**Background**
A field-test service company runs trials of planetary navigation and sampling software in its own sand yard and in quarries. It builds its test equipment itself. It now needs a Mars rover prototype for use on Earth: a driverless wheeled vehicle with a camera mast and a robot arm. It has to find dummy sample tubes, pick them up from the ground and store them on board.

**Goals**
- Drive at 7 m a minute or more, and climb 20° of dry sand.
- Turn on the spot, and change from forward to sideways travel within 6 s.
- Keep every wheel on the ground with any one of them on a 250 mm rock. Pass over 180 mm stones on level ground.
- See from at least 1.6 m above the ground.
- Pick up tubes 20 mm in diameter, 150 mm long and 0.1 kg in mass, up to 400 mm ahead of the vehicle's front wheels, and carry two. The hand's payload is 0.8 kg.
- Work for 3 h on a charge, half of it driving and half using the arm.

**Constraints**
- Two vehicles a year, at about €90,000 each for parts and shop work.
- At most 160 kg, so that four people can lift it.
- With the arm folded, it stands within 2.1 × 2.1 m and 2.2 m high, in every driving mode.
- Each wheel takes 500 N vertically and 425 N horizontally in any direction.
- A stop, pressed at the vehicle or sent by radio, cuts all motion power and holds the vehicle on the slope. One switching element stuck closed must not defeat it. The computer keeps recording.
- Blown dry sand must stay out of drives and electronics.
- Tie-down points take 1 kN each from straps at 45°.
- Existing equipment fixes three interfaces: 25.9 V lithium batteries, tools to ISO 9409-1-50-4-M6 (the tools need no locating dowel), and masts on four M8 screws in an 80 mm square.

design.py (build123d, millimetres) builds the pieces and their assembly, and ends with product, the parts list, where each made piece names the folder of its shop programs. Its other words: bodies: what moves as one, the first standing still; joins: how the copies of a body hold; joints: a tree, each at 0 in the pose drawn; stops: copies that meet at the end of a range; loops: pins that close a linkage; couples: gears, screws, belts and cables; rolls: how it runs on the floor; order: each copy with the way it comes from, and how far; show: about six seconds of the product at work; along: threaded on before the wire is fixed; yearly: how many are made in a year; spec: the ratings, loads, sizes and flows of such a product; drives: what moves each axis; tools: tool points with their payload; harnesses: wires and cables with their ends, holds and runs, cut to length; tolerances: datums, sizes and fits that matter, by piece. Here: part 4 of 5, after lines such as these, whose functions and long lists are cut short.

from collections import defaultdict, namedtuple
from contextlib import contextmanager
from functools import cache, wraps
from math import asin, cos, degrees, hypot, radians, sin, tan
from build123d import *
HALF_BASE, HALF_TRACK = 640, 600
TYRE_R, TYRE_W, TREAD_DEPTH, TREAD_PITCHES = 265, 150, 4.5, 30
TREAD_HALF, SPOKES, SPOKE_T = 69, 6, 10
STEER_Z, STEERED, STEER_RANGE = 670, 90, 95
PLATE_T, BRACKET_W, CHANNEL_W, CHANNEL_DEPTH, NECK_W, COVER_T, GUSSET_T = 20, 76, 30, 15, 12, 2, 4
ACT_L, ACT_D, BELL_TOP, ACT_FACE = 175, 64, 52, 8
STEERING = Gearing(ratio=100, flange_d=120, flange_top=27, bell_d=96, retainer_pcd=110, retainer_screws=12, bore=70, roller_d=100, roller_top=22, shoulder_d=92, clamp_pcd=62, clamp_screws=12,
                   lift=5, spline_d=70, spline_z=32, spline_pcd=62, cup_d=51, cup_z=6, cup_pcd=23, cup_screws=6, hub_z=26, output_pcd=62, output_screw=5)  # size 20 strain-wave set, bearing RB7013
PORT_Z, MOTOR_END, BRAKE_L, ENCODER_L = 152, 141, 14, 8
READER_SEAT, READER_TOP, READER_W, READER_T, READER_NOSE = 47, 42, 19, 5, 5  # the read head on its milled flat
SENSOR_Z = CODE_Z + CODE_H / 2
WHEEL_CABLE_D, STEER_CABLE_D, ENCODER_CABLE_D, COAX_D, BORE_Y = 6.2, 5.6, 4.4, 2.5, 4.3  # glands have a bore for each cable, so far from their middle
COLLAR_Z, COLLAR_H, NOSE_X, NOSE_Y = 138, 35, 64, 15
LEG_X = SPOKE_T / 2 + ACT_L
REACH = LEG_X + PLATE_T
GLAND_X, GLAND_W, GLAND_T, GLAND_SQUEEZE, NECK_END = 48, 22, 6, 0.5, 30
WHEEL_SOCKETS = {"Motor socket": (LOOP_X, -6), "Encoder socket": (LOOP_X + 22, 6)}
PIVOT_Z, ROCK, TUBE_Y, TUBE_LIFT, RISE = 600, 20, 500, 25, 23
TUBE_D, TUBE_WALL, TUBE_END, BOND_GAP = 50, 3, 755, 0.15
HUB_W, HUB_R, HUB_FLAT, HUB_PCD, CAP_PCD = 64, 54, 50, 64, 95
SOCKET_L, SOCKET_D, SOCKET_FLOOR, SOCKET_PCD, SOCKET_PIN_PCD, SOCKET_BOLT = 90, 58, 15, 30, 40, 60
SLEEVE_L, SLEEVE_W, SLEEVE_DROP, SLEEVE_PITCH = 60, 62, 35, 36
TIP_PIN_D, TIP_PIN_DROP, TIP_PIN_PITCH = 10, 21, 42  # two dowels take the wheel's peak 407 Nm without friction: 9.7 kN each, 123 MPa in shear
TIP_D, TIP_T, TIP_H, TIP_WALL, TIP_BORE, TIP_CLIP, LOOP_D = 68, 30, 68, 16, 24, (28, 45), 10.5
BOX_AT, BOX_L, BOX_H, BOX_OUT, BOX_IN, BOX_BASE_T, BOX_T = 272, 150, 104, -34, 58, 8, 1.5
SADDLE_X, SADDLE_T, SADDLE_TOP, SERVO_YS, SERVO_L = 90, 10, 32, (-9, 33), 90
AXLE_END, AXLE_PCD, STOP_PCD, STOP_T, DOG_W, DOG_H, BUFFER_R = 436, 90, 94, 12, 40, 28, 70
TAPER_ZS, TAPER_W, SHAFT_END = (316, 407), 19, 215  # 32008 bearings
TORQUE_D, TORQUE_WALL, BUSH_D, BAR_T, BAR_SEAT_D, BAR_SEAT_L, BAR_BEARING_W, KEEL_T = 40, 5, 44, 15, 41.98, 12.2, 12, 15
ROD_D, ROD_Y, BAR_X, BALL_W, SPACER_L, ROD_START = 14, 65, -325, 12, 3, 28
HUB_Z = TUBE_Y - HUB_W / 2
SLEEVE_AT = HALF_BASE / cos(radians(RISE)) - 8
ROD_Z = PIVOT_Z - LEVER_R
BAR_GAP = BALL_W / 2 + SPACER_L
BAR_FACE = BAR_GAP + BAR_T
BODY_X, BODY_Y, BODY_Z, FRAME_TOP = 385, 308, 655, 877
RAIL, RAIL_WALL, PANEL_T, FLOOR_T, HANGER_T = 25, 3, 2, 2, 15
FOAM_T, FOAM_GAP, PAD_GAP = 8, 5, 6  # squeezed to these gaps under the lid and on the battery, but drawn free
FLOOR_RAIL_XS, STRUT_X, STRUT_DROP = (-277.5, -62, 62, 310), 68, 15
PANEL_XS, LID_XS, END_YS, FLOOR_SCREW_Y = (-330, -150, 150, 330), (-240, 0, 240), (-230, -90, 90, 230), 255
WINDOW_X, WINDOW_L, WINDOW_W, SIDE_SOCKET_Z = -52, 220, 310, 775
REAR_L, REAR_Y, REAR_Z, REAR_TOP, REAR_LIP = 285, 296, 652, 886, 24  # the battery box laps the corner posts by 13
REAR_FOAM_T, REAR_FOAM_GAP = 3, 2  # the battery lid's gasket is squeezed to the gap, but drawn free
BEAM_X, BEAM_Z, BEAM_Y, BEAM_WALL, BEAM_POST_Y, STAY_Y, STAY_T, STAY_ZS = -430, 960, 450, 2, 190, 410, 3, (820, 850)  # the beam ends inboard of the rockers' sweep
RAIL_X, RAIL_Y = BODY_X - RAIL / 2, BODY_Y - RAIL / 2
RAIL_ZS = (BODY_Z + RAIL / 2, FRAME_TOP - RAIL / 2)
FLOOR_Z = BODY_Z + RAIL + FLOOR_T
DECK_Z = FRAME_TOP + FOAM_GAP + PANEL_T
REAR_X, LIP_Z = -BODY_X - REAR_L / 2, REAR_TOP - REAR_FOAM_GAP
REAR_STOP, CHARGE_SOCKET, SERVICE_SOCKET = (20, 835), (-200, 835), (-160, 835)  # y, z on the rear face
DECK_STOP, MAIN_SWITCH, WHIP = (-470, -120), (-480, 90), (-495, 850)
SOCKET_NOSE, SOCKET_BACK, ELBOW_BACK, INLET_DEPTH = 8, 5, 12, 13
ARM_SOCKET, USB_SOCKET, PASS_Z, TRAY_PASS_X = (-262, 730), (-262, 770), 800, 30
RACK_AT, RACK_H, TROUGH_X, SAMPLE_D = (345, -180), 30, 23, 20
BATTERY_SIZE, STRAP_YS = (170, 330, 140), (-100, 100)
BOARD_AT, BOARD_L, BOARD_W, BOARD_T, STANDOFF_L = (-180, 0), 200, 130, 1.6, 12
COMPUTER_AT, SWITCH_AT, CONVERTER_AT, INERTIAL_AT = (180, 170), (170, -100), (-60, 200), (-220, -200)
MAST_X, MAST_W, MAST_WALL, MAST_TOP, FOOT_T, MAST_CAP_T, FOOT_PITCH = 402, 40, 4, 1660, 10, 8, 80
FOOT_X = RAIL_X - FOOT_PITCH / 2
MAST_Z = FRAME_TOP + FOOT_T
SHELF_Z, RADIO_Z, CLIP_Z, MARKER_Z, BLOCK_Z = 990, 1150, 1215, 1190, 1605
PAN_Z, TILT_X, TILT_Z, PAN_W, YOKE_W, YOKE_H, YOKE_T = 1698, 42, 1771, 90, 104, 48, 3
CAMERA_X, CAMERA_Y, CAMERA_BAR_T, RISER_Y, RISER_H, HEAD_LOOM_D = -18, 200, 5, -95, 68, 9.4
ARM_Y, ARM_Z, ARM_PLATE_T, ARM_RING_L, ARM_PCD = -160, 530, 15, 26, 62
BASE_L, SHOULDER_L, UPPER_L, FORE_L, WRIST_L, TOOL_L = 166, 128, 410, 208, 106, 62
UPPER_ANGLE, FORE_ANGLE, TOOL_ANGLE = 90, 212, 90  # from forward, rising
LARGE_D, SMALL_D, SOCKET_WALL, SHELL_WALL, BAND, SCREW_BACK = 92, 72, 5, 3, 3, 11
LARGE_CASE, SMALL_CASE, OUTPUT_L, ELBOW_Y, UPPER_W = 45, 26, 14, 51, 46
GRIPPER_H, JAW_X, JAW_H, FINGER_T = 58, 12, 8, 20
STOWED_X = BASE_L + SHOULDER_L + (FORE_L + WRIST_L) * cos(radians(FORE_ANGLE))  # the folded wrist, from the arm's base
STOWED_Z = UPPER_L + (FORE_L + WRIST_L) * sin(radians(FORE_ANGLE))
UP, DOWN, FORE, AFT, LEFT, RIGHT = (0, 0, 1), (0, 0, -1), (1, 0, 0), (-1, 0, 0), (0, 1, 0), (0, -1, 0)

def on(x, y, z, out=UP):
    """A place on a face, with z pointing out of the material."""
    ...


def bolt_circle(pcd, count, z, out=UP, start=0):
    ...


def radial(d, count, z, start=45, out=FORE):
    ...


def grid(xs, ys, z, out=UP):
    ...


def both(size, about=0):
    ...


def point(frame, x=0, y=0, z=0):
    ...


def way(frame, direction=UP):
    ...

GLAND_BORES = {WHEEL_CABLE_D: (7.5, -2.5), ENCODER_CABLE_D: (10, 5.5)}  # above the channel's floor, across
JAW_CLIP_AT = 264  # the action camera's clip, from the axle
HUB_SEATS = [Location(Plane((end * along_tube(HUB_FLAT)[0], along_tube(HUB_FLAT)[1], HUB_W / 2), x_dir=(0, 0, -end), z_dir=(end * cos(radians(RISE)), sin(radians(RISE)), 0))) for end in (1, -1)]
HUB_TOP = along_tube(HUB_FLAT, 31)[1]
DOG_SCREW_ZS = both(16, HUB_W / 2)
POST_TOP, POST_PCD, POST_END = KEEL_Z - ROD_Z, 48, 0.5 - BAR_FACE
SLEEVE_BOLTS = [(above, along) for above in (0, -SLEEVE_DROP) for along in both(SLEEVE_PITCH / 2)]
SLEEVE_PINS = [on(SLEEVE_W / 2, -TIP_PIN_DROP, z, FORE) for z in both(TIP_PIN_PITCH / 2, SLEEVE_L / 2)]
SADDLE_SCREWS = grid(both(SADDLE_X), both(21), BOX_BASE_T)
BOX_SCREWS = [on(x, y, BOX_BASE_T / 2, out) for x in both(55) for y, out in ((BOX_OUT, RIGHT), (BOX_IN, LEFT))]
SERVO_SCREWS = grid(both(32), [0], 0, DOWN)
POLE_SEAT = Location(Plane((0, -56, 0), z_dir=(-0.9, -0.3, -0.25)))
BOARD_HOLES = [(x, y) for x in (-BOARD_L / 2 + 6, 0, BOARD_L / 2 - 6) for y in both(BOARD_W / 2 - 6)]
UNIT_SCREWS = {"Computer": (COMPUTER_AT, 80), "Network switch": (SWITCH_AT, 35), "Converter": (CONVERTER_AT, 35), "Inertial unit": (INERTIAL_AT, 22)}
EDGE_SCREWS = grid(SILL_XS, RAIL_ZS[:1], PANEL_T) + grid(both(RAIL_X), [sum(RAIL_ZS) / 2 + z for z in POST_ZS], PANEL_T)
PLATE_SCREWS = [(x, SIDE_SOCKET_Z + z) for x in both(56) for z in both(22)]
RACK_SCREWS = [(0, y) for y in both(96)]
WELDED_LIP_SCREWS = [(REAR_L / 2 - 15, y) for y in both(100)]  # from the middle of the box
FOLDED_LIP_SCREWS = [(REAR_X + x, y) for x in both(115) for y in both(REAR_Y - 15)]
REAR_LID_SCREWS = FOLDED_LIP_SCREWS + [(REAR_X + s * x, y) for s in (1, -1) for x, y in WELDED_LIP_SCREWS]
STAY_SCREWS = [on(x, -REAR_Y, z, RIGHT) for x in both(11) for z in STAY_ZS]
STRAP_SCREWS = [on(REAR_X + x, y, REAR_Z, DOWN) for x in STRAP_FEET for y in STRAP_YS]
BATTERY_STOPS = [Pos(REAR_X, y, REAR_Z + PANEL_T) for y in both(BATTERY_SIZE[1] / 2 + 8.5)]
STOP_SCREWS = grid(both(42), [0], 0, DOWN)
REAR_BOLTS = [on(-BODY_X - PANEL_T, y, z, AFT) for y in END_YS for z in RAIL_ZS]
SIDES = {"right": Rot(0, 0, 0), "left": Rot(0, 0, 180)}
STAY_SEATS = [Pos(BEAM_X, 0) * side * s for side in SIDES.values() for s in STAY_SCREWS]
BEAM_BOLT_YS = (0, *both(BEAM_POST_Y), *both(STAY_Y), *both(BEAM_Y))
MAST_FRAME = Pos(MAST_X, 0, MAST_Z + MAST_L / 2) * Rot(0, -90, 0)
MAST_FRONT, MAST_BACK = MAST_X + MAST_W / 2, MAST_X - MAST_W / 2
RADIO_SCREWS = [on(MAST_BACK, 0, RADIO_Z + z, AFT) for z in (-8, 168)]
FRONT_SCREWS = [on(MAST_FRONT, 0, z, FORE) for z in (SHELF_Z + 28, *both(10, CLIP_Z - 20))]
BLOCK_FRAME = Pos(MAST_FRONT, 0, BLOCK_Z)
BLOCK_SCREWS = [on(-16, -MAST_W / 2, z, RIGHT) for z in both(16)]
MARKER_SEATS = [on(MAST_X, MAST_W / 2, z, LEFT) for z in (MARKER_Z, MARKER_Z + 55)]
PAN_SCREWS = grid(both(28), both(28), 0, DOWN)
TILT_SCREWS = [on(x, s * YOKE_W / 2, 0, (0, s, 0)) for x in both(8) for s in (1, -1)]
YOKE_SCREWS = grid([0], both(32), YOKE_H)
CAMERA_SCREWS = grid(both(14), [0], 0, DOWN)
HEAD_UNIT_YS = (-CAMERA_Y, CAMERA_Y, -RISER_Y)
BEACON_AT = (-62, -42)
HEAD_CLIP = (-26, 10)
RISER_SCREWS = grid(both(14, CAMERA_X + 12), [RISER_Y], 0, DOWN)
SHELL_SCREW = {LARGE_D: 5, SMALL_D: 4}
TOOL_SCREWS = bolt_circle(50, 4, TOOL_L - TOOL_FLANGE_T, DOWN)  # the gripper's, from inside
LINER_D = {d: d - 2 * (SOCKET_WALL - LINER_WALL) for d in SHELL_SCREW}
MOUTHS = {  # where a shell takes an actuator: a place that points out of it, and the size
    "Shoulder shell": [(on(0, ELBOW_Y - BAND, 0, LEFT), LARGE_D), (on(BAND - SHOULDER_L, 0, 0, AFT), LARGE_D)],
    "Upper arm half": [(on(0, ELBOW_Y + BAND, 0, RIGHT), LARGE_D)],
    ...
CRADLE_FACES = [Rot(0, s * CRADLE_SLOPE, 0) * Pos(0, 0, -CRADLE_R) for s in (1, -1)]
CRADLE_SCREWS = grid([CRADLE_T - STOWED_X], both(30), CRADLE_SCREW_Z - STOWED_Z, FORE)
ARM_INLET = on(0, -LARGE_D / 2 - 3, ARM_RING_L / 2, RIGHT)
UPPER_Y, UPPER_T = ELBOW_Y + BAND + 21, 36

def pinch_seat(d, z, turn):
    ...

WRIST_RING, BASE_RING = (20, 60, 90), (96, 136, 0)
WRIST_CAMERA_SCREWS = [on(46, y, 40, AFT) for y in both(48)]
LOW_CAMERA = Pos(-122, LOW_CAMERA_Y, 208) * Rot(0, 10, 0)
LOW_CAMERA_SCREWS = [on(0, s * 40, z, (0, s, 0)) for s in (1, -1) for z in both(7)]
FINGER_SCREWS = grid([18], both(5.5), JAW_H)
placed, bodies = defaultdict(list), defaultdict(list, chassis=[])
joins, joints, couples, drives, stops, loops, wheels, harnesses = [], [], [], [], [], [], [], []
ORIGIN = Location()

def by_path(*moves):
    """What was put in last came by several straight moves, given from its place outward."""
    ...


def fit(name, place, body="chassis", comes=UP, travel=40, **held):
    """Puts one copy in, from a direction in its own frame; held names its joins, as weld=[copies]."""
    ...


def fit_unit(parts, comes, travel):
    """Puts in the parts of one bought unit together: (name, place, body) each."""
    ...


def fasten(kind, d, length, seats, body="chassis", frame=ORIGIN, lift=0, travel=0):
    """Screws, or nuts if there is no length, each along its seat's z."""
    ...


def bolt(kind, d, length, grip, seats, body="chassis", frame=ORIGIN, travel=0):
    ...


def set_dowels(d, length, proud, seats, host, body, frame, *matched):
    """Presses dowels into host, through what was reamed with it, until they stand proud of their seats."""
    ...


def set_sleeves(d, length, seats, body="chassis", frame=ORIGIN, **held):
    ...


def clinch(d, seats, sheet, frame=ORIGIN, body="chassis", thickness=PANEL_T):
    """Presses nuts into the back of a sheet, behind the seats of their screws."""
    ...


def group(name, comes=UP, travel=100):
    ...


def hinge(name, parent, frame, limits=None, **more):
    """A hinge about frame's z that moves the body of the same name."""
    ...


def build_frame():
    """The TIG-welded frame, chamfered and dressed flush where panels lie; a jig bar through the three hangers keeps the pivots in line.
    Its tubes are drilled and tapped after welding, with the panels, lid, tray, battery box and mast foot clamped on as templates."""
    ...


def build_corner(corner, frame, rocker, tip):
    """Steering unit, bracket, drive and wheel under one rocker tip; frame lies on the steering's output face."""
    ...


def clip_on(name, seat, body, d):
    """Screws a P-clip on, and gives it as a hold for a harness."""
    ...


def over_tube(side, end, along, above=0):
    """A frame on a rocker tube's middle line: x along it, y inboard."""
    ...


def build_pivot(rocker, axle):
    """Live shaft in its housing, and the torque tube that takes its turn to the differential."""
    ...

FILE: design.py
def build_rocker(name, side):
    rocker, axle = f"{name} rocker", side * on(0, 0, PIVOT_Z, RIGHT)
    hub = axle * Pos(0, 0, HUB_Z)
    hinge(rocker, "chassis", axle * Pos(0, 0, TAPER_ZS[1]), both(ROCK), holds_by="load")  # a 275 obstacle takes 6 degrees
    buffers, encoder = pivots[name]
    found = dict(side=side, axle=axle, body=rocker, encoder=encoder, ends={})
    with group(rocker, way(axle), 60):
        centre = fit("Rocker hub", hub, rocker)
        dog = fit("Stop dog", hub * Pos(0, -HUB_R - DOG_H / 2), rocker, RIGHT)
        fasten("Cap screw", 8, 30, [on(0, 10 - HUB_R - DOG_H, z, RIGHT) for z in DOG_SCREW_ZS], rocker, hub)
        for end, seat in zip((1, -1), HUB_SEATS):
            line = hub * seat * Pos(0, 0, -HUB_FLAT)
            set_dowels(8, 24, 12, bolt_circle(SOCKET_PIN_PCD, 4, 0), centre, rocker, hub * seat)
            socket = fit("Tube socket", hub * seat, rocker)
            fasten("Cap screw", 8, 30, bolt_circle(SOCKET_PCD, 4, SOCKET_FLOOR, UP, 45), rocker, hub * seat)
            tube = fit("Rocker tube", line, rocker, travel=90, glue=[socket])  # the bonds cure in a jig that holds both steering axes plumb
            bolt("Cap screw", 6, 70, SOCKET_D, [on(-end * SOCKET_D / 2, 0, SOCKET_BOLT, (-end, 0, 0))], rocker, hub * seat)
            for along in both(SADDLE_X, BOX_AT):
                fit("Box saddle", line * Pos(0, 0, along - SADDLE_T / 2), rocker, travel=TUBE_END - along + 20)
                fasten("Set screw", 5, 10, [on(0, -TUBE_D / 2 - 10, along, RIGHT)], rocker, line)
            if (name, end) == ("right", 1):
                build_pole(side, rocker, tube)
            outboard = line * Pos(0, 0, SLEEVE_AT + end * SLEEVE_L / 2) * Rot(0, 90 + 90 * end, 0)
            sleeve = fit("Tip sleeve", outboard, rocker, (0, 0, -end), 110, glue=[tube])
            set_dowels(TIP_PIN_D, 20, 10.5, SLEEVE_PINS, sleeve, rocker, outboard)
            fit("Tube plug", line * Pos(0, 0, TUBE_END), rocker, glue=[tube])
            tip = fit("Right hand tip" if end > 0 else "Left hand tip", side * Pos(end * HALF_BASE, -HALF_TRACK, STEER_Z + ACT_L), rocker, RIGHT)
            fasten("Cap screw", 8, 75, [on(end * SLEEVE_W / 2, y, SLEEVE_AT + z, (end, 0, 0)) for y, z in SLEEVE_BOLTS], rocker, line)
            seat = side * Pos(end * (HALF_BASE + TIP_CLIP[0]), TIP_CLIP[1] - HALF_TRACK, STEER_Z + ACT_L + TIP_T)
            found["ends"][end] = dict(tube=tube, tip=tip, clip=clip_on("Large clip", seat, rocker, LOOP_D))
    fasten("Cap screw", 8, 80, bolt_circle(HUB_PCD, 6, HUB_W), rocker, hub)
    fit("Hub cap", hub * Pos(0, 0, HUB_W), rocker)
    fasten("Cap screw", 4, 12, bolt_circle(CAP_PCD, 6, HUB_W + 6), rocker, hub)
    stops.extend({"joint": rocker, "at": at, "between": [dog, buffer]} for at, buffer in zip((ROCK, -ROCK), buffers))
    found["top"] = side * Pos(0, -TUBE_Y, PIVOT_Z + HUB_TOP)
    found["distributor"] = fit("Distributor", found["top"], rocker)
    fasten("Cap screw", 4, 50, grid(both(12), [0], 42), rocker, found["top"])
    for end, parts in found["ends"].items():
        corner = f"{'front' if (end > 0) == (name == 'right') else 'rear'} {name}"
        box = over_tube(side, end, BOX_AT, SADDLE_TOP)
        with group(f"{corner} box", way(box), 40):
            parts["base"] = fit("Box base", box, rocker)
            parts["servos"] = [fit("Servo drive", box * Pos(0, y, BOX_BASE_T), rocker) for y in SERVO_YS]
            fasten("Cap screw", 4, 16, [Pos(0, y) * s for y in SERVO_YS for s in SERVO_SCREWS], rocker, box)
        fasten("Cap screw", 4, 16, SADDLE_SCREWS, rocker, box)
        parts.update(build_corner(corner, side * Pos(end * HALF_BASE, -HALF_TRACK, STEER_Z), rocker, parts["tip"]), box=box, name=corner)
        fit("Box cover", box, rocker, travel=110)
        fasten("Button screw", 3, 8, BOX_SCREWS, rocker, box, BOX_T)
    return found


def build_pole(side, rocker, tube):
    fit("Shock logger", over_tube(side, 1, 480) * Rot(-62, 0, 0), rocker, glue=[tube])
    frame = over_tube(side, 1, 615)
    fit("Pole clamp", frame, rocker, FORE, 190, clamp=[tube])
    bolt("Cap screw", 4, 25, 18, [on(0, -9, -39, RIGHT)], rocker, frame)
    fit("Camera pole", frame * POLE_SEAT * Pos(0, 0, 16), rocker)
    fasten("Cap screw", 6, 40, [POLE_SEAT * on(0, 0, -16, DOWN)], rocker, frame)


def build_differential():
    """A bar and two ball-ended rods make the rockers turn equally and oppositely."""
    post = Pos(BAR_X, 0, ROD_Z)

    def cheek(name, place):
        with group(name, DOWN, 60):
            bar, seat = fit("Differential bar", place, "differential"), place * Pos(0, 0, BAR_T - BAR_BEARING_W)
            _, outer = fit_unit([("Bar bearing inner", seat, "chassis"), ("Bar bearing outer", seat, "differential")], way(place), 30)
            joins.append([outer, bar, "press"])
    fit("Differential post", post, comes=DOWN)
    fasten("Cap screw", 8, 20, bolt_circle(POST_PCD, 2, POST_TOP - 8, DOWN), frame=post)
    hinge("differential", "chassis", post, both(25))
    cheek("upper cheek", post * Pos(0, 0, BAR_GAP))
    for name, s in (("right", -1), ("left", 1)):
        rod, rocker = f"{name} rod", f"{name} rocker"
        line = on(0, s * ROD_Y, ROD_Z, AFT)
        eyes = {rocker: Location(Plane((0, s * ROD_Y, ROD_Z), x_dir=AFT, z_dir=(0, s, 0))), "differential": on(BAR_X, s * ROD_Y, ROD_Z, DOWN)}
        with group(rod, DOWN, 60):
            fit("Tie rod", line, rod)
            for body, eye in eyes.items():
                fasten("Thin nut", 8, None, [on(ROD_START, 0, 0, AFT)], rod, eye)
                fit_unit([("Rod end", eye, rod), ("Rod end ball", eye, body)], way(eye, AFT), 30)
        for body, eye in eyes.items():
            fit("Ball spacer", eye * Pos(0, 0, -BAR_GAP), body, AFT, 30)
        fit("Ball spacer", eyes["differential"] * Pos(0, 0, BALL_W / 2), "differential")
        fasten("Cap screw", 8, 30, [on(0, 0, BALL_W / 2)], rocker, eyes[rocker])
        joints.append({"name": rod, "type": "ball", "on": rocker, "moves": rod, "at": point(line), "axis": list(AFT),
                       "range": {"tilt": [-25, 25], "lean": [-25, 25], "turn": [-8, 8]}})  # free about its screw and 13 degrees across it, where it needs 1
        loops.append({"between": [rod, "differential"], "type": "ball", "at": point(eyes["differential"]), "axis": list(UP)})
    fit("Bar bearing spacer", post, comes=DOWN)
    cheek("lower cheek", post * on(0, 0, -BAR_GAP, DOWN))
    bolt("Cap screw", 8, 60, 2 * BAR_FACE, grid([0], both(ROD_Y), -BAR_FACE, DOWN), "differential", post)
    fit("Post washer", post * on(0, 0, -BAR_FACE, DOWN))
    fasten("Button screw", 8, 16, [on(0, 0, -BAR_FACE, DOWN)], frame=post, lift=2)


def build_electronics():
    with group("tray"):
        floor = fit("Floor tray", Pos(0, 0, FLOOR_Z - FLOOR_T))
        for x, y in BOARD_HOLES:
            fit("Standoff", Pos(BOARD_AT) * Pos(x, y, FLOOR_Z - FLOOR_T), comes=DOWN, press=[floor])
        for seat in grid([TRAY_PASS_X], both(FLOOR_SCREW_Y), FLOOR_Z - FLOOR_T):
            fit("Tray grommet", seat, travel=20, snap=[floor])
        fit("Power board", BOARD_FRAME)
        fasten("Button screw", 3, 8, [on(x, y, BOARD_T) for x, y in BOARD_HOLES], frame=BOARD_FRAME)
        for name, ((x, y), half) in UNIT_SCREWS.items():
            fit(name, Pos(x, y, FLOOR_Z))
            fasten("Button screw", 4, 10, grid(both(half, x), [y], FLOOR_Z - FLOOR_T, DOWN))
    by_path((0, 0, 10), (0, -650, 0))
    fasten("Button screw", 4, 12, grid(FLOOR_RAIL_XS, both(FLOOR_SCREW_Y), FLOOR_Z))


def build_panels():
    found = {}
    for name, side in SIDES.items():
        wall = side * on(0, -BODY_Y, 0, RIGHT)
        with group(f"{name} side", way(wall), 40):
            clinch(3, [on(x, z, PANEL_T) for x, z in PLATE_SCREWS], fit("Side panel", wall), wall)
        seats = grid(PANEL_XS, RAIL_ZS, PANEL_T)
        if name == "right":
            fit("Service tag", wall * seats[5], travel=20)
            seats[5] *= Pos(0, 0, 1)
        fasten("Button screw", 4, 12, seats, frame=wall)
        fasten("Button screw", 3, 8, EDGE_SCREWS, frame=wall)
        with group(f"{name} connector", way(wall), 30):
            fit("Connector plate", wall * Pos(0, 0, PANEL_T))
            found[name] = socket_at("Panel socket", wall * Pos(0, SIDE_SOCKET_Z, PANEL_T + 3), 3)
        fasten("Button screw", 3, 8, [on(x, z, PANEL_T + 3) for x, z in PLATE_SCREWS], frame=wall)
    return found


def socket_at(name, place, thickness=PANEL_T, body="chassis"):
    back = place * Pos(0, 0, -thickness)
    copy = fit(name, back, body, DOWN, 35)
    fit("Socket nut", place, body)
    return copy, back


def build_ends():
    set_sleeves(6, RAIL - RAIL_WALL, [s * on(0, 0, -RAIL - PANEL_T, DOWN) for s in REAR_BOLTS])
    with group("battery box", AFT, 40):
        box = fit("Battery box", ORIGIN)
        clinch(4, STAY_SEATS, box)
        for x, y in FOLDED_LIP_SCREWS:
            clinch(4, [on(x, y, LIP_Z)], box)
            by_path((0, 0, -20), ((REAR_X - x) / 2, -y / 2, 0))
        for end, side in zip(("front", "rear"), SIDES.values()):
            ledge = Pos(REAR_X, 0, LIP_Z - PANEL_T) * side
            with group(f"{end} battery lip", UP, 40):
                lip = fit("Battery lip", ledge, weld=[box])
                clinch(4, [on(x, y, PANEL_T) for x, y in WELDED_LIP_SCREWS], lip, ledge)
    bolt("Button screw", 6, 35, RAIL + PANEL_T, REAR_BOLTS, travel=65)  # on a bead of sealant round rails and posts
    wall = on(BODY_X, 0, 0, FORE)
    set_sleeves(6, RAIL - RAIL_WALL, grid(END_YS, RAIL_ZS, 0), frame=wall)
    with group("front panel", FORE, 40):
        fit("Front panel", wall)
        found = {"arm": socket_at("Arm socket", wall * Pos(*ARM_SOCKET, PANEL_T)), "odometry": socket_at("Odometry socket", wall * Pos(*USB_SOCKET, PANEL_T))}
    bolt("Button screw", 6, 35, RAIL + PANEL_T, grid(END_YS[2:], RAIL_ZS, PANEL_T), frame=wall)
    fit("Arm plate", wall * Pos(ARM_Y, ARM_Z, PANEL_T))
    bolt("Cap screw", 6, 50, RAIL + PANEL_T + ARM_PLATE_T, grid(END_YS[:2], RAIL_ZS, PANEL_T + ARM_PLATE_T), frame=wall)
    rest = Pos(point(ARM_BASE, -STOWED_Z, 0, STOWED_X))
    cradle = fit("Wrist cradle", rest, comes=FORE)
    fasten("Button screw", 4, 16, CRADLE_SCREWS, frame=rest)
    for face in CRADLE_FACES:
        fit("Cradle pad", rest * face, glue=[cradle])
    return found


def panel_device(name, place, nut="Panel nut"):
    copy = fit(name, place, travel=50)
    fit(nut, place * on(0, 0, -PANEL_T, DOWN))
    return copy, place


def build_rear():
    rear, deck = -BODY_X - REAR_L, REAR_TOP + PANEL_T
    for y in both(120):
        fit("Grommet", on(-BODY_X, y, PASS_Z, AFT), travel=20, snap=["Battery box-1"])
    for stop in BATTERY_STOPS:
        fit("Battery stop", stop, travel=260)
        fasten("Button screw", 5, 12, STOP_SCREWS, frame=stop, lift=PANEL_T)
    fit("Battery", BATTERY_FRAME, travel=260)
    for k, y in enumerate(STRAP_YS, 1):
        with group(f"strap {k}", UP, 260):
            strap = fit("Battery strap", BATTERY_FRAME * Pos(0, y))
            fit("Battery pad", BATTERY_FRAME * Pos(0, y, BATTERY_SIZE[2] + PAD_GAP - FOAM_T), comes=DOWN, glue=[strap])
    bolt("Button screw", 5, 12, 2 * PANEL_T, [s * on(0, 0, -2 * PANEL_T, DOWN) for s in STRAP_SCREWS])
    found = {"rear stop": panel_device("Stop button", on(rear, *REAR_STOP, AFT)), "charge": socket_at("Charge socket", on(rear, *CHARGE_SOCKET, AFT)),
             "service": socket_at("Service socket", on(rear, *SERVICE_SOCKET, AFT))}
    found["radio stop"] = panel_device("Whip aerial", on(WHIP[0], -REAR_Y, WHIP[1], RIGHT), "Socket nut")
    fit("Battery gasket", Pos(0, 0, REAR_TOP - REAR_FOAM_T), travel=130, glue=["Battery box-1"])
    set_sleeves(4, REAR_FOAM_GAP, [on(x, y, REAR_TOP) for x, y in REAR_LID_SCREWS])
    with group("rear deck", UP, 60):
        lid = fit("Battery lid", Pos(0, 0, REAR_TOP))
        found["deck stop"] = panel_device("Stop button", on(*DECK_STOP, deck))
        found["switch"] = panel_device("Main switch", on(*MAIN_SWITCH, deck))
        for y in both(BEAM_POST_Y):
            fit("Deck post", Pos(BEAM_X, y, deck))
        fit("Antenna beam", Pos(BEAM_X, 0, BEAM_Z + RAIL / 2) * Rot(0, 0, 90))
        set_sleeves(6, RAIL - BEAM_WALL, grid([BEAM_X], BEAM_BOLT_YS, BEAM_Z + RAIL))
        bolt("Cap screw", 6, 110, BEAM_Z + RAIL - REAR_TOP, grid([BEAM_X], both(BEAM_POST_Y), BEAM_Z + RAIL))
        for y in both(BEAM_Y):
            fit("Satellite antenna", Pos(BEAM_X, y, BEAM_Z + RAIL))
        fit("Cable ring", BEAM_TOP)
        fasten("Button screw", 6, 35, grid([BEAM_X], (-BEAM_Y, 0, BEAM_Y), BEAM_Z, DOWN))
    fit("Deck grommet", Pos(BEAM_X, 0, REAR_TOP), travel=20, snap=[lid])
    fasten("Button screw", 4, 10, [on(x, y, deck) for x, y in REAR_LID_SCREWS])
    for side in SIDES.values():
        stay = Pos(BEAM_X, 0) * side
        fit("Antenna stay", stay, comes=(0, -0.8, -0.6))
        fasten("Button screw", 4, 8, STAY_SCREWS, frame=stay, lift=STAY_T)
        bolt("Button screw", 6, 40, RAIL + STAY_T, [on(0, -STAY_Y, BEAM_Z + RAIL)], frame=stay)
    return found


def mount_mast():
    seats = grid(both(FOOT_PITCH / 2, FOOT_X), both(FOOT_PITCH / 2), MAST_Z)
    set_sleeves(8, RAIL - RAIL_WALL, seats, frame=Pos(0, 0, -FOOT_T))
    with group("mast"):
        foot = fit("Mast foot", Pos(FOOT_X, 0, FRAME_TOP))
        mast = fit("Mast", MAST_FRAME, comes=FORE, weld=[foot])
        fit("Mast cap", Pos(MAST_X, 0, MAST_TOP - MAST_CAP_T), weld=[mast])
    for seat in seats:
        bolt("Cap screw", 8, 45, FOOT_T + RAIL, [seat])


def build_mast():
    fit("Radio", Pos(MAST_BACK, 0, RADIO_Z), comes=AFT, travel=120)
    fasten("Button screw", 4, 8, RADIO_SCREWS, lift=4)
    fit("Beacon shelf", Pos(MAST_X, 0, SHELF_Z), comes=FORE, travel=120)
    fit("Cable hook", Pos(MAST_FRONT, 0, CLIP_Z), comes=FORE)
    fit("Accessory block", BLOCK_FRAME, comes=FORE)
    fasten("Button screw", 4, 10, BLOCK_SCREWS, frame=BLOCK_FRAME, lift=4)
    fit("Ball marker", MARKER_SEATS[0])
    fit("Flag marker", MARKER_SEATS[1])
    fasten("Cap screw", 4, 12, FRONT_SCREWS + MARKER_SEATS, lift=6)
    fit_unit([("Beacon", BEACON_FRAME, "chassis"), ("Beacon lens", BEACON_FRAME, "chassis")], UP, 20)
    fit("Panel nut", BEACON_FRAME * on(0, 0, -6, DOWN), travel=20)
    pan = Pos(MAST_X, 0, PAN_Z)
    base, housing, shaft = fit_unit([("Pan base", Pos(MAST_X, 0, MAST_TOP), "chassis"), ("Pan housing", pan, "pan"), ("Tilt shaft", TILT_FRAME, "tilt")], UP, 40)
    fasten("Cap screw", 4, 16, PAN_SCREWS, frame=Pos(MAST_X, 0, MAST_TOP - MAST_CAP_T))
    hinge("pan", "chassis", pan, both(150))
    hinge("tilt", "pan", TILT_FRAME * on(0, 0, 0, LEFT), (-25, 90))  # further up, the camera bar would meet the housing's tail
    # Pan and tilt have no brakes: their worms lock themselves
    drives.append({"joint": "pan", "by": [base, housing], "rated": 5, "peak": 8, "speed": 35, "brake": True})
    drives.append({"joint": "tilt", "by": [housing, shaft], "rated": 6, "peak": 10, "speed": 12, "brake": True})
    with group("yoke", UP, 70):
        clinch(4, YOKE_SCREWS, fit("Tilt yoke", TILT_FRAME, "tilt"), TILT_FRAME, "tilt", YOKE_T)
    fasten("Button screw", 4, 8, TILT_SCREWS, "tilt", TILT_FRAME, YOKE_T)
    with group("camera head", UP, 40):
        bar = TILT_FRAME * Pos(0, 0, YOKE_H)
        fit("Camera bar", bar, "tilt")
        for name, y in zip(("Navigation camera", "Navigation camera", "Sun camera"), HEAD_UNIT_YS):
            fit(name, HEAD_FRAME * Pos(0, y), "tilt")
            fasten("Cap screw", 4, 12, CAMERA_SCREWS, "tilt", bar * Pos(CAMERA_X, y))
        fit("Camera riser", HEAD_FRAME * Pos(12, RISER_Y), "tilt")
        fit("Search camera", HEAD_FRAME * Pos(12, RISER_Y, RISER_H), "tilt")
        fasten("Cap screw", 4, 80, RISER_SCREWS, "tilt", bar)
    fasten("Button screw", 4, 10, YOKE_SCREWS, "tilt", TILT_FRAME, CAMERA_BAR_T)
    return clip_on("Small clip", HEAD_FRAME * Pos(HEAD_CLIP), "tilt", HEAD_LOOM_D)


def close_lid():
    fit("Mast grommet", Pos(FOOT_X, 0, MAST_Z - FOAM_T), travel=20, press=["Mast foot-1"])
    fit("Lid gasket", Pos(0, 0, FRAME_TOP + FOAM_GAP - FOAM_T), travel=20)
    set_sleeves(4, FOAM_GAP, grid(LID_XS, both(RAIL_Y), FRAME_TOP + FOAM_GAP))
    with group("lid"):
        lid = fit("Lid", Pos(0, 0, DECK_Z - PANEL_T))
        fit("Lid window", Pos(WINDOW_X, 0, DECK_Z), glue=[lid])
        rack, seats = Pos(*RACK_AT, DECK_Z), [on(x, y, 0) for x, y in RACK_SCREWS]
        clinch(4, seats, lid, rack)
        fit("Tube rack", rack)
        fasten("Button screw", 4, 12, seats, frame=rack, lift=6)
    by_path((0, 0, 190), (-200, 0, 0))
    fasten("Button screw", 4, 16, grid(LID_XS, both(RAIL_Y), DECK_Z))

def shell_screws(d, z, body, frame, lined=True):
    """Four screws clamp a liner, or the base's metal shell, on an actuator."""
    fasten("Button screw", SHELL_SCREW[d], 10 if lined else 12, radial(LINER_D[d] if lined else d, 4, z), body, frame, travel=25 if lined else 14)


def line_shell(name, place, body):
    shell = fit(name, place, body)
    for mouth, d in MOUTHS[name]:
        fit("Large liner" if d == LARGE_D else "Small liner", place * mouth * on(0, 0, 0, DOWN), body, DOWN, 20, glue=[shell])
    return shell


def fit_shell(name, place, body, comes, travel=40):
    with group(f"{name.lower()} {len(placed[name]) + 1}", way(place, comes), travel):
        return line_shell(name, place, body)


def arm_joint(name, parent, frame, size, limits, case_first=True, turned_to=None):
    """Sets an actuator into the last shell; frame's z points from its case to its output, which may stand turned."""
    d, s = (LARGE_D if size == "Large" else SMALL_D), (1 if case_first else -1)
    case_body, output_body = (parent, name)[::s]
    driven = turned_to or frame
    before, after = (frame, driven)[::s]
    case, output = fit_unit([(f"{size} actuator", frame, case_body), (f"{size} actuator output", driven, output_body)], way(frame, (0, 0, s)), 55)
    shell_screws(d, -s * SCREW_BACK, parent, before, lined=parent != "chassis")
    hinge(name, parent, frame, limits)  # base and rolls turn without end on their slip rings: one full turn is listed
    rating = {"rated": 32, "peak": 74, "speed": 50} if size == "Large" else {"rated": 13, "peak": 34, "speed": 57}
    drives.append({"joint": name, "by": [case, output][::s], **rating})
    ports = [(case, frame * on(0, 0, -BAND - (LARGE_CASE if size == "Large" else SMALL_CASE), DOWN)), (output, driven * on(0, 0, BAND + OUTPUT_L))]
    arm_ports.extend(ports[::s])
    return lambda: shell_screws(d, s * SCREW_BACK, name, after)


def build_arm():
    shoulder = Pos(point(ARM_BASE, 0, 0, BASE_L + SHOULDER_L))
    upper = shoulder * Rot(0, -UPPER_ANGLE, 0)
    fore = Pos(point(upper, UPPER_L)) * Rot(0, -FORE_ANGLE, 0)
    wrist = fore * Pos(FORE_L + WRIST_L, 0, 0) * Rot(0, 180, 0)
    hand = Pos(point(wrist)) * Rot(0, -TOOL_ANGLE, 0) * Rot(180, 0, 0)
    tool = Pos(point(hand, WRIST_L)) * Rot(0, 90 - TOOL_ANGLE, 0)
    with group("arm", (0.6, 0, 0.8), 80):
        fit("Arm base ring", ARM_BASE)
        inlet = fit("Arm inlet", ARM_BASE * ARM_INLET, travel=20), ARM_BASE * ARM_INLET
        base = fit("Base shell", ARM_BASE)
        shell_screws(LARGE_D, ARM_RING_L + SCREW_BACK - BAND, "chassis", ARM_BASE, lined=False)
        fit("Odometry bracket", ARM_BASE, travel=100, clamp=[base])
        bolt("Cap screw", 4, 25, 18, [pinch_seat(LARGE_D, sum(BASE_RING[:2]) / 2, BASE_RING[2])], frame=ARM_BASE)
        screw_on = arm_joint("arm base", "chassis", ARM_BASE * Pos(0, 0, BASE_L), "Large", both(180))
        fit_shell("Shoulder shell", shoulder, "arm base", FORE)
        screw_on()
        fit("Odometry camera", ARM_BASE * LOW_CAMERA, comes=AFT, travel=60)
        fasten("Button screw", 4, 12, LOW_CAMERA_SCREWS, frame=ARM_BASE * LOW_CAMERA, lift=6)
        screw_on = arm_joint("shoulder", "arm base", shoulder * on(0, ELBOW_Y, 0, LEFT), "Large", both(128, UPPER_ANGLE))
        with group("upper arm", LEFT, 40):
            middle = upper * Pos(UPPER_L / 2, 0, 0)
            first = line_shell("Upper arm half", upper, "shoulder")
            spar = fit("Upper arm spar", middle * Pos(0, UPPER_Y), "shoulder", FORE, 170, glue=[first])
            band = fit("Upper arm band", middle, "shoulder", FORE, 190, glue=[first])
            second = fit_shell("Upper arm half", upper * Pos(UPPER_L, 0, 0) * Rot(0, 180, 0), "shoulder", AFT, 170)
            joins.extend([second, other, "glue"] for other in (spar, band))
        screw_on()
        screw_on = arm_joint("elbow", "shoulder", fore * on(0, ELBOW_Y, 0, LEFT), "Large", both(147, FORE_ANGLE - UPPER_ANGLE), False, upper * on(UPPER_L, ELBOW_Y, 0, LEFT))
        fit_shell("Forearm shell", fore, "elbow", RIGHT, 60)
        screw_on()
        screw_on = arm_joint("forearm roll", "elbow", fore * on(FORE_L, 0, 0, FORE), "Small", both(180))
        fit_shell("Wrist shell", wrist, "forearm roll", AFT)
        screw_on()
        screw_on = arm_joint("wrist", "forearm roll", wrist * on(0, 0, 0, RIGHT), "Small", both(123, FORE_ANGLE - TOOL_ANGLE), True, hand * on(0, 0, 0, LEFT))
        fit_shell("Wrist shell", hand, "wrist", LEFT)
        screw_on()
        screw_on = arm_joint("tool roll", "wrist", tool * on(0, 0, 0, DOWN), "Small", both(180), False)
        with group("hand", way(tool), 50):
            build_hand(tool)
        screw_on()
    fasten("Cap screw", 6, 30, bolt_circle(ARM_PCD, 4, -ARM_PLATE_T, DOWN, 45), frame=ARM_BASE)
    return dict(inlet=inlet, shoulder=shoulder, upper=upper, fore=fore, wrist=wrist, hand=hand, tool=tool)


def build_hand(tool):
    body, flange = "tool roll", tool * Pos(0, 0, TOOL_L)
    shell = fit("Tool shell", tool, body)
    fit("Tool flange", tool, body, DOWN, 60, glue=[shell])
    fit("Small liner", tool * Pos(0, 0, BAND), body, DOWN, 20, glue=[shell])
    fit("Wrist bracket", tool, body, travel=50, clamp=[shell])
    bolt("Cap screw", 4, 25, 18, [pinch_seat(SMALL_D, sum(WRIST_RING[:2]) / 2, WRIST_RING[2])], body, tool)
    jaws = {name: flange * Rot(0, 0, turn) * Pos(JAW_X, 0, GRIPPER_H) for name, turn in (("grip", 0), ("second jaw", 180))}
    case = fit("Gripper", flange, body)
    first, second = (fit("Gripper jaw", place, name, FORE, 70) for name, place in jaws.items())
    fasten("Cap screw", 6, 20, TOOL_SCREWS, body, tool)
    for name, jaw in jaws.items():
        fit("Finger", jaw * on(0, FINGER_T / 2, JAW_H, RIGHT), name, LEFT)
        fasten("Cap screw", 3, 12, FINGER_SCREWS, name, jaw, 6)
        joints.append({"name": name, "type": "slide", "on": body, "moves": name, "at": point(jaw, 0, 0, -8), "axis": way(jaw, FORE), "range": [0.5 - JAW_X, JAW_X + 1]})
    couples.append({"follows": "second jaw", "drive": "grip", "ratio": 1, "between": [second, first], "unit": True})
    drives.append({"joint": "grip", "by": [case, first], "rated": 100, "peak": 130, "speed": 50, "brake": True})
    fit("Wrist camera", tool * Pos(52, 0, WRIST_RING[0]), body, FORE)
    fasten("Cap screw", 4, 12, WRIST_CAMERA_SCREWS, body, tool)


BOARD_FRAME = Pos(*BOARD_AT, FLOOR_Z - FLOOR_T + STANDOFF_L)
BATTERY_FRAME = Pos(REAR_X, 0, REAR_Z + PANEL_T)
BEAM_TOP = Pos(BEAM_X, 0, BEAM_Z + RAIL)
BEACON_FRAME = Pos(MAST_X, 0, SHELF_Z + 56) * Pos(BEACON_AT)
TILT_FRAME = Pos(MAST_X + TILT_X, 0, TILT_Z)
HEAD_FRAME = TILT_FRAME * Pos(CAMERA_X, 0, YOKE_H + CAMERA_BAR_T)
ARM_BASE = Pos(BODY_X + PANEL_T + ARM_PLATE_T, ARM_Y, ARM_Z) * Rot(0, 90, 0)
arm_ports = []

build_frame()
pivots = {name: build_pivot(f"{name} rocker", side * on(0, 0, PIVOT_Z, RIGHT)) for name, side in SIDES.items()}
build_differential()
mount_mast()
fittings = build_ends()
build_electronics()
head_clip = build_mast()
fittings |= build_panels()
rockers = {name: build_rocker(name, side) for name, side in SIDES.items()}
fittings |= build_rear()
close_lid()
arm = build_arm()
filming = rockers["left"]["ends"][1]
clip_frame = filming["frame"] * Pos(LEG_X + PLATE_T / 2, 0, TYRE_R - STEER_Z + JAW_CLIP_AT)
fit_unit([("Gooseneck clip", clip_frame, filming["steer"]), ("Action camera", clip_frame * Pos(114, 0, 192), filming["steer"])], way(clip_frame, FORE), 50)
joins.append(["Gooseneck clip-1", filming["leg"], "clamp"])


# ---------------------------------------------------------------- wiring
# VBAT    25.9 V, 26 A with every axis at its rating, by 6 mm2 from the battery (BMS, 30 A fuse; the main switch works its remote input) to the power board.
# VDRIVE  VBAT behind two 30 A, 30 V DC relays in series, each with its own loop through both stop buttons and the radio stop: A switches plus,
#         B switches ground. Every motor hangs on VDRIVE. The board's supervisor tests each contact before a start, and precharges the bus
#         through 1 ohm (29 A at most). The computer reads the bus (STATUS) and a welded contact (WELD_A, WELD_B), and enables the drives
#         again only on the operator's word.
# VBEACON 2 A fuse from VDRIVE: the beacon is lit whenever the drives have power.
# VRIGHT, VLEFT  10 A fuses, AWG16: body socket, distributor (5 A an outlet, AWG20), four servo drives a side. At rated torque and speed a wheel
#         takes 3 A and a steering axis 1.5. Each drive has one screened cable to its motor (and a wheel's brake), and another to its encoder;
#         steering drives also read the absolute heads. A stop drops these rails, and the wheels' spring brakes close.
# VARM    5 A fuse, AWG20: front socket, base ring, then from actuator to actuator through their slip rings to gripper and wrist camera.
#         The arm's joints have no brakes: after a stop their drivers short the windings and it sinks slowly; folded, it lies in its cradle.
# VHEAD   2 A fuse: pan-tilt unit.
# VLOGIC  5 A fuse, not cut by a stop: converter, 12 V 8 A for computer and network switch. The switch feeds head cameras and radio by PoE,
#         the computer feeds inertial unit, odometry camera and rocker encoders with 5 V.
# VAUX    2 A fuse, not cut by a stop: radio stop and the two stop loops.
# Data    Three CAN lines run from the computer to the two distributors and the pan-tilt unit, each terminated at both ends; the drops to the drives are 0.2 m.
#         The arm's joints, gripper and camera are a chain of 100 Mbit/s single-pair Ethernet from the network switch.

CORNER_LENGTHS = {"bus 1": [195], "bus 2": [190], "motor lead": [235, 219, 22, 42], "encoder lead": [210, 219, 70], "steering feedback": [175, 71, 255, 48]}
FREE_LENGTHS = {  # of each run, in turn
    **{f"{end} {side} {name}": lengths for end in ("front", "rear") for side in SIDES for name, lengths in CORNER_LENGTHS.items()},
    **dict.fromkeys(("front right loom", "rear left loom"), [150, 160, 155, 170, 71, 215, 480, 430, 260, 48, 350, 165]),
    **dict.fromkeys(("rear right loom", "front left loom"), [150, 160, 155, 170, 71, 212, 580, 515, 260, 48, 240, 165]),
    "right rocker feed": [290], "left rocker feed": [290], "right rocker supply": [380], "left rocker supply": [355],
    "converter supply": [310], "computer supply": [85], "switch supply": [290], "computer network": [60], "inertial lead": [115, 380],
    "main switch lead": [140], "antenna lead 1": [315, 300, 390], "antenna lead 2": [315, 305, 380], "wrist camera lead": [150],
    "mast loom": [175, 175, 180, 195, 205, 495, 610, 69, 110, 160, 125, 210, 115, 470, 830, 410, 410, 340, 385], "arm feed": [570], "odometry lead": [215],
    "right rocker angle": [100, 135, 180, 140], "left rocker angle": [100, 95], "computer CAN": [310], "arm supply": [265, 140, 135, 140, 200],
    "odometry inner lead": [430], "battery lead": [385], "charge lead": [220], "service lead": [110, 210, 525], "stop loop": [125, 135, 150, 145, 270, 75, 205],
    "arm link 1": [150], "arm link 2": [135], "arm link 3": [440], "arm link 4": [220], "arm link 5": [115], "arm link 6": [132], "arm link 7": [80],
}
PHASES = [("U", "brown"), ("V", "black"), ("W", "grey")]
WHEEL_CORES = [(*phase, 5) for phase in PHASES] + [("BRAKE+", "white", 0.3), ("BRAKE-", "blue", 0.3)]
STEER_CORES = [(*phase, 3) for phase in PHASES]
SENSOR_CORES = [("5V", "red", 0.1), ("0V", "blue", 0.1), ("DATA+", "green", 0.01), ("DATA-", "yellow", 0.01)]


def plug(copy, place, by, **more):
    return {"on": copy, "by": by, "at": point(place), "out": way(place), "row": way(place, FORE), **more}


def header(reference):
    return {"board": "Power board-1", "ref": reference, "keyed": "labels"}


def outside(fitting, by="push-pull 4", nose=SOCKET_NOSE, **more):
    return plug(fitting[0], fitting[1] * Pos(0, 0, nose), by, keyed="keyways", **more)


def behind(fitting, depth=SOCKET_BACK, by="lead"):
    return plug(fitting[0], fitting[1] * on(0, 0, -depth, DOWN), by, pitch=2.6)


def tie(copy, frame, at, along):
    return {"tie": copy, "at": point(frame, *at), "along": way(frame, along)}


def taped(copy, at, along, frame=ORIGIN):
    return {"by": "tape", "on": copy, "at": point(frame, *at), "along": way(frame, along)}


def on_tray(x, y, along):
    return taped("Floor tray-1", (x, y, FLOOR_Z + 3.2), along)


def cable(kind, d, cores=(), start="a", end="b", prefix=""):
    rows = [[prefix + net, str(pin), str(pin), colour, amps] for pin, (net, colour, amps) in enumerate(cores, 1)]
    return {"kind": kind, "d": d, "from": start, "to": end, **({"cores": rows} if rows else {"amps": 0.3})}


def bus(rail, amps, pair=""):
    """A supply, and the data pair that runs with it."""
    high, low = ("ETH+", "ETH-") if rail == "VARM" else (f"{rail[1:]}_H", f"{rail[1:]}_L")
    return [(rail, "red", amps), (high, f"white{pair}", 0.05), ("GND", "black", amps), (low, f"blue{pair}", 0.05)]


def wheel_cable(*ends):
    return cable("5x0.5 screened robot cable", WHEEL_CABLE_D, WHEEL_CORES, *ends, prefix="WHEEL_")


def encoder_cable(prefix, *ends):
    return cable("4x0.14 screened twisted robot cable", ENCODER_CABLE_D, SENSOR_CORES, *ends, prefix=prefix)


def singles(cores, size, start="a", end="b", skin="silicone"):
    return [[net, f"{start}.{pin}", f"{end}.{pin}", f"{size} {colour} {skin}", amps] for pin, (net, colour, amps) in enumerate(cores, 1)]


def harness(name, after, ends, runs, holds=None, **conductors):
    """runs: (from, to, points on the way) each, and a cover if there is one."""
    lengths = FREE_LENGTHS.get(name, [0] * len(runs))
    laid = [{"via": [a, length, *map(list, points), b], **({"cover": cover[0]} if cover else {})} for (a, b, points, *cover), length in zip(runs, lengths)]
    harnesses.append({"name": name, "after": after, "ends": ends, "holds": holds or {}, "runs": laid, **conductors})


def lead(name, after, a, b, points=(), cover=(), **conductors):
    """A harness with two ends; points may have holds among them."""
    runs, holds, start, passed = [], {}, "a", []
    for item in points:
        if isinstance(item, dict):
            holds[hold := f"hold {len(holds) + 1}"] = item
            runs.append((start, hold, passed, *cover))
            start, passed = hold, []
        else:
            passed.append(item)
    harness(name, after, {"a": a, "b": b}, [*runs, (start, "b", passed, *cover)], holds, **conductors)


def through(frame, *spots):
    return [point(frame, *spot) for spot in spots]


def wire_corner(rocker, end, c, rail):
    frame, box, name, out = c["frame"], c["box"], c["name"], (end, 0, 0)
    face, ties = end * SERVO_L / 2, {"box": over_tube(rocker["side"], end, 465), "tube": over_tube(rocker["side"], end, 535)}

    def into_tip(y):
        """A cable of the steering motor: its way over the tip, its bore in the grommet, and its end."""
        return (through(frame, (-end * 75, 50 + y, 245), (-end * 20, 10 + y, 255)), {"by": c["grommet"], "at": point(frame, 0, y, ACT_L + TIP_T - 3), "along": list(DOWN)},
                plug(c["steering motor"], frame * Pos(0, y, STEERING.lift + MOTOR_END + ENCODER_L), "mould"))
    arch, bore, motor = into_tip(-BORE_Y)
    ends = {"wheel drive": plug(c["servos"][0], box * on(face, SERVO_YS[0], 26, out), "Micro-Fit 2x3"),
            "wheel feedback": plug(c["servos"][0], box * on(face, SERVO_YS[0], 44, out), "JST GH 5", keyed="labels"),
            "steering drive": plug(c["servos"][1], box * on(face, SERVO_YS[1], 26, out), "Micro-Fit 3"),
            "angle input": plug(c["servos"][1], box * on(face, SERVO_YS[1], 58, out), "JST GH 4"),
            "wheel motor": outside((c["Motor socket"], frame * Pos(WHEEL_SOCKETS["Motor socket"])), "push-pull 5", amps=8),
            "wheel encoder": outside((c["Encoder socket"], frame * Pos(WHEEL_SOCKETS["Encoder socket"]))),
            "motor": motor,
            "head": plug(c["head"], frame * on(0, READER_SEAT + READER_T, SENSOR_Z + 2, LEFT), "mould")}
    holds = {**{hold: taped(c["tube"], (0, 0, TUBE_D / 2 + 7), out, tie) for hold, tie in ties.items()}, "tip": c["clip"], "grommet": bore,
             "collar": {"by": c["collar"], "at": point(frame, NOSE_X, NOSE_Y, COLLAR_Z - 15), "along": list(DOWN)}}
    swing = [(110, 25, 225), (185, 0, 170), (140, 0, 105), (92, 0, 75)] if end > 0 else [(-80, 20, 205), (-85, -60, 165), (0, -100, 125), (70, -45, 100)]
    wider = [(1.1 * x, 1.1 * y - 4, z + 6) for x, y, z in swing]
    runs = [*((port, "box", []) for port in list(ends)[:4]), ("box", "tube", [], "braid"),
            ("tube", "tip", []), ("tip", "wheel motor", through(frame, *wider)), ("tip", "wheel encoder", through(frame, *swing)),
            ("tube", "grommet", arch), ("grommet", "motor", []),
            ("tube", "collar", through(frame, *([(-50, 48, 228), (40, 22, 232)] if end > 0 else [(85, 55, 232)]), (NOSE_X, NOSE_Y, 200), (NOSE_X, NOSE_Y, COLLAR_Z + COLLAR_H))),
            ("collar", "head", through(frame, (58, 44, 72), (26, 78, 46)))]
    harness(f"{name} loom", f"@{name} wheel", ends, runs, holds, cables=[
        wheel_cable("wheel drive", "wheel motor"), encoder_cable("WHEEL_", "wheel feedback", "wheel encoder"),
        cable("3x0.5 screened robot cable", STEER_CABLE_D, STEER_CORES, "steering drive", "motor", "STEER_"),
        cable("4x0.08 twisted sensor cable", 3.2, SENSOR_CORES, "angle input", "head", "ANGLE_")])
    arch, bore, encoder = into_tip(BORE_Y)
    lead(f"{name} steering feedback", f"@{name} wheel", plug(c["servos"][1], box * on(face, SERVO_YS[1], 44, out), "JST GH 5", keyed="labels"), encoder,
         [*(taped(c["tube"], (0, 0, TUBE_D / 2 + 3), out, tie * Rot(20, 0, 0)) for tie in ties.values()), *arch, bore], cables=[encoder_cable("STEER_")])
    axle = TYRE_R - STEER_Z

    def down_leg(socket, across, by):
        """From a socket on the top arm to a plug that passes the leg's bore: both ends, the way round the knee, and a hold in the leg's channel."""
        x, y = WHEEL_SOCKETS[socket]
        tail = frame * Pos(SPOKE_T / 2 + MOTOR_END + BRAKE_L + ENCODER_L, across, axle - 5) * Rot(0, 90, 0)
        return (plug(c[socket], frame * on(x + 8.5, y, -7, FORE), "mould"), plug(c["drive motor"], tail, by), through(frame, (165, y, -5), (187, y, -14), (195, y, -45)),
                taped(c["leg"], (REACH - CHANNEL_DEPTH + 3.3, y, -140), DOWN, frame))

    def gland(d):
        return {"by": c["gland"], "at": point(c["gland seat"], *GLAND_BORES[d], GLAND_T / 2), "along": list(DOWN), "after": c["gland"]}
    top, foot, knee, hold = down_leg("Motor socket", -4, "Micro-Fit 2x3")
    jacket_end = {"by": "strip", "at": point(c["gland seat"], *GLAND_BORES[WHEEL_CABLE_D], -19), "along": list(DOWN), "body": c["steer"]}
    harness(f"{name} motor lead", f"@{name} cover", {"a": top, "s": jacket_end, "b": foot}, [("a", "leg", knee), ("leg", "gland", []), ("gland", "s", []), ("s", "b", [])],
            {"leg": hold, "gland": gland(WHEEL_CABLE_D)}, cables=[wheel_cable("a", "s")],
            wires=singles([(f"WHEEL_{net}", colour, amps) for net, colour, amps in WHEEL_CORES], "0.5 mm2", "s", skin="PTFE"))
    top, foot, knee, hold = down_leg("Encoder socket", 4, "JST GH 5")
    lead(f"{name} encoder lead", f"@{name} cover", top, foot, [*knee, hold, gland(ENCODER_CABLE_D), *through(frame, (196, 3, axle + 20), (189, 4, axle + 1))], cables=[encoder_cable("WHEEL_")])
    for k, (servo, y, amps) in enumerate(zip(c["servos"], SERVO_YS, (3, 1.5))):
        lead(f"{name} bus {k + 1}", f"@{name} wheel", plug(rocker["distributor"], rocker["top"] * Pos(end * 36, 30 * k - 15, 76), "Micro-Fit 2x2"), plug(servo, box * on(-face, y, 46, (-end, 0, 0)), "Micro-Fit 2x2"),
             through(rocker["top"], (end * 48, 50 * k - 24, 122), (end * 85, 70 * k - 34, 112), (end * 125, 55 * k - 20, 88)), ["twisted"], wires=singles(bus(rail, amps), "AWG20"))


def wire_rocker(name, rocker):
    rail, side, s = f"V{name.upper()}", rocker["side"], (-1 if name == "right" else 1)
    for end, corner in rocker["ends"].items():
        wire_corner(rocker, end, corner, rail)
    contacts = dict(amps=10, mm2=1.5)  # the four-pin insert's contacts
    lead(f"{name} rocker feed", rocker["distributor"], outside(fittings[name], **contacts), plug(rocker["distributor"], rocker["top"] * Pos(0, 16, 76), "push-pull 4", **contacts),
         through(side, (0, -385, 795), (0, -405, 870), (0, -465, 870)), cables=[cable("4x1.5 twisted robot cable", 7, bus(rail, 9, " 0.25 mm2"))])
    lead(f"{name} rocker supply", f"@{name} connector", header("J3" if s < 0 else "J2") | {"amps": 13}, behind(fittings[name]), [(-80, s * 90, 785), (0, s * 230, SIDE_SOCKET_Z + 5)], ["twisted"],
         wires=singles(bus(rail, 9), "AWG16")[::2] + singles(bus(rail, 9), "AWG22")[1::2])  # Mini-Fit HCS contacts
    grommet = {"by": f"Tray grommet-{1 if s < 0 else 2}", "at": [TRAY_PASS_X, s * FLOOR_SCREW_Y, FLOOR_Z - 1], "along": list(UP)}
    lead(f"{name} rocker angle", "@tray", plug(rocker["encoder"], on(26, s * (BODY_Y - HANGER_T - 10), PIVOT_Z, (0, -s, 0)), "mould"), plug("Computer-1", on(COMPUTER_AT[0] - 100, COMPUTER_AT[1] + s * 60, FLOOR_Z + 45, AFT), "JST GH 4", fitted_in_place=True),
         [(30, s * 257, 625), grommet, (35, s * 240, 720), *[on_tray(48, y, LEFT) for y in (-170, 0) if s < 0]], cables=[cable("4x0.08 twisted sensor cable", 3.2, SENSOR_CORES)])
